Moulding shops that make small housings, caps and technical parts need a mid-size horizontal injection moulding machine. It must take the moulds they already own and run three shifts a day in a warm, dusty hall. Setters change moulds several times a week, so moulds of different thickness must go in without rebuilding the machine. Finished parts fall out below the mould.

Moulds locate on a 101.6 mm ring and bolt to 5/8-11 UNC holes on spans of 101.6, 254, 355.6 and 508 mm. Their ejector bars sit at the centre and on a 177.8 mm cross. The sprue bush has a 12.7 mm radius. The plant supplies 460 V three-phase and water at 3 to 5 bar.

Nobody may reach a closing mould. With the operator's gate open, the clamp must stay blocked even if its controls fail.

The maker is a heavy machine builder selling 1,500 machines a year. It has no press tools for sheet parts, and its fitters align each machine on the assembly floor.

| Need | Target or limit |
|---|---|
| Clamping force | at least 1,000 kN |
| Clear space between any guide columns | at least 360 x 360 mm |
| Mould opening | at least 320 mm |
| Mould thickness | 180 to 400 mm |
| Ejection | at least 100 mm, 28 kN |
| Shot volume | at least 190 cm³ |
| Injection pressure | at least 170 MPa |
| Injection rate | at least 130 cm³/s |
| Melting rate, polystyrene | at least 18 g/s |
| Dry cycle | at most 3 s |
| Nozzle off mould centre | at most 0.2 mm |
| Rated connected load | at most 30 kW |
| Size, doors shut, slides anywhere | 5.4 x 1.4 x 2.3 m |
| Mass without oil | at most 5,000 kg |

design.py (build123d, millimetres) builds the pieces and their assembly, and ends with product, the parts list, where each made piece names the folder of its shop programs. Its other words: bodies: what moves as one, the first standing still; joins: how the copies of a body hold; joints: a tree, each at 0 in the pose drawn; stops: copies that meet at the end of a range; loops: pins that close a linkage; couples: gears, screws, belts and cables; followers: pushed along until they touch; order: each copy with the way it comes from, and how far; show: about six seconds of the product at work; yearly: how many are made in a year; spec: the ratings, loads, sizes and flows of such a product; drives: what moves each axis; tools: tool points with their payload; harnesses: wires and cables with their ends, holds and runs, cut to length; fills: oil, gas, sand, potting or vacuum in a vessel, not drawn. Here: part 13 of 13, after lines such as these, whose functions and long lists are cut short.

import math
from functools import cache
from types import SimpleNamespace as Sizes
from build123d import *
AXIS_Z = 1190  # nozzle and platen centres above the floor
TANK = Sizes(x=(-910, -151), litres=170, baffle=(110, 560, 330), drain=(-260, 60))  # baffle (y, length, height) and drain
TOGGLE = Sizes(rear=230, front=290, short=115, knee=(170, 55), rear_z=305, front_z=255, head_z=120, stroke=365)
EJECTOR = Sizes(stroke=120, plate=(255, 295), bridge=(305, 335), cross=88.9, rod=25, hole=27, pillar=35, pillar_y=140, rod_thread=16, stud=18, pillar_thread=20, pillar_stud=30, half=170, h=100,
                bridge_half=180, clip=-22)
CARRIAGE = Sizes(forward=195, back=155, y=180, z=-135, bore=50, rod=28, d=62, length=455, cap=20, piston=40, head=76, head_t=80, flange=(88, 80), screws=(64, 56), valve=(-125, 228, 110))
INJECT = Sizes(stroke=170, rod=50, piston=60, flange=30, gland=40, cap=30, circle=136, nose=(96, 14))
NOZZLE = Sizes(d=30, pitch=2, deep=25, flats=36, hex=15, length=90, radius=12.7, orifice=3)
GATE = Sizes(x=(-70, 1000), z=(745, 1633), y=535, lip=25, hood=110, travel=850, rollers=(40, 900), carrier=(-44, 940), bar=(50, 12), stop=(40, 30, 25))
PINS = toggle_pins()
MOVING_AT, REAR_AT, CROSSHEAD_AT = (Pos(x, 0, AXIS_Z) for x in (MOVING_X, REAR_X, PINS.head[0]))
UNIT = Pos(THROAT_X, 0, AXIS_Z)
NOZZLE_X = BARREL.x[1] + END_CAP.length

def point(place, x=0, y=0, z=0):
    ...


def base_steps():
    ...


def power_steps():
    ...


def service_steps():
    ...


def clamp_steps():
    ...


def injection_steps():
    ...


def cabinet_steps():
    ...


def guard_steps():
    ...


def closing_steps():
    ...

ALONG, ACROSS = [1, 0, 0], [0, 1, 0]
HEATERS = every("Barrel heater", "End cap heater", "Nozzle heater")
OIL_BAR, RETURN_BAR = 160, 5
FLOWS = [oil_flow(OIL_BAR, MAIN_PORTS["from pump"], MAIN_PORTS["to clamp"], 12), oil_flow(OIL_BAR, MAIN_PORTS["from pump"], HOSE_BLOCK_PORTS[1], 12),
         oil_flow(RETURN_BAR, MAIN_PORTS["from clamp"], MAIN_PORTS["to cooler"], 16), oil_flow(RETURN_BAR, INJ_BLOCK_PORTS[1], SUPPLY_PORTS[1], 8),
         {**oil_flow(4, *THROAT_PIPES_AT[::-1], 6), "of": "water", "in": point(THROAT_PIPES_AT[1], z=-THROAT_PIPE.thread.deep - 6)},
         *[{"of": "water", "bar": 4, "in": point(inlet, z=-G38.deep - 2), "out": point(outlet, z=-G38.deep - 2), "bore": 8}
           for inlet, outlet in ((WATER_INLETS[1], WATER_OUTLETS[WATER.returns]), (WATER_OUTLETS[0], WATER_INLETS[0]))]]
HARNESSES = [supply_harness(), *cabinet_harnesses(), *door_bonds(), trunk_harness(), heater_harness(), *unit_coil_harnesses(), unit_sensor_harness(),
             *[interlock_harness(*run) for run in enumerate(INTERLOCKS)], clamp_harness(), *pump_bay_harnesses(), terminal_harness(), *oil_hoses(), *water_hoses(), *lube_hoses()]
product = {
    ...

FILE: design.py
    "tools": [{"on": "Moving platen-1", "at": point(MOVING_AT), "payload_kg": 400}, {"on": "Nozzle-1", "at": point(UNIT, NOZZLE_X + NOZZLE.length), "payload_kg": 0}],
    "fills": [{"in": "Tank floor-1", "of": "mineral oil", "litres": TANK.litres}],
    "harnesses": HARNESSES,
    "order": [step for module in (base_steps, power_steps, service_steps, clamp_steps, injection_steps, cabinet_steps, guard_steps, closing_steps) for lot in module() for step in lot],
    "show": [
        {"move": {"screw": 720, "injection": INJECT.stroke, "pump": 1440}, "seconds": 1.2},
        {"move": {"clamp": TOGGLE.stroke, "carriage": CARRIAGE.forward, "pump": 2880}, "seconds": 2},
        {"move": {"injection": 0, "pump": 4320}, "seconds": 1.5},
        {"move": {"clamp": 0, "carriage": 0, "pump": 5760}, "seconds": 2},
        {"move": {"ejector": EJECTOR.stroke, "pump": 6480}, "seconds": 0.5},
        {"move": {"near gate": GATE.travel}, "seconds": 1},
        {"move": {"near gate": 0}, "seconds": 1},
        {"move": {"ejector": 0, "mould height": 3, "pump": 7200}, "seconds": 1},
    ],
    "spec": {
        "size": [4660, 1205, 2030],
        "grams": 4350000,  # without oil
        "volts": 460,
        "watts": 26750,
        "hot": {copy: 300 for copy in HEATERS},
        "mates": [["Fixed platen-1", "platen 101.6", [0, 0, AXIS_Z], ALONG]],
        "work": [
            # the toggle builds the clamping force over the platen's last millimetre, which takes about 40 kN at the crosshead
            {"drive": "clamp", "by": "fluid", "out": "platen", "travel": round(PINS.opening), "newtons": 1200000, "rated": 80000},
            {"drive": "ejector", "by": "fluid", "out": "ejector", "travel": EJECTOR.stroke, "newtons": 33000, "rated": 38000},
            {"drive": "injection", "by": "fluid", "out": "injection", "travel": INJECT.stroke, "newtons": 234000, "rated": 241000},
        ],
        "loads": [{"in": "Clamp tube-1", "bar": OIL_BAR}, {"in": "Oil pipe-2", "bar": OIL_BAR}, {"in": "Barrel-1", "bar": 1920}],
        "flows": FLOWS,
    },
}
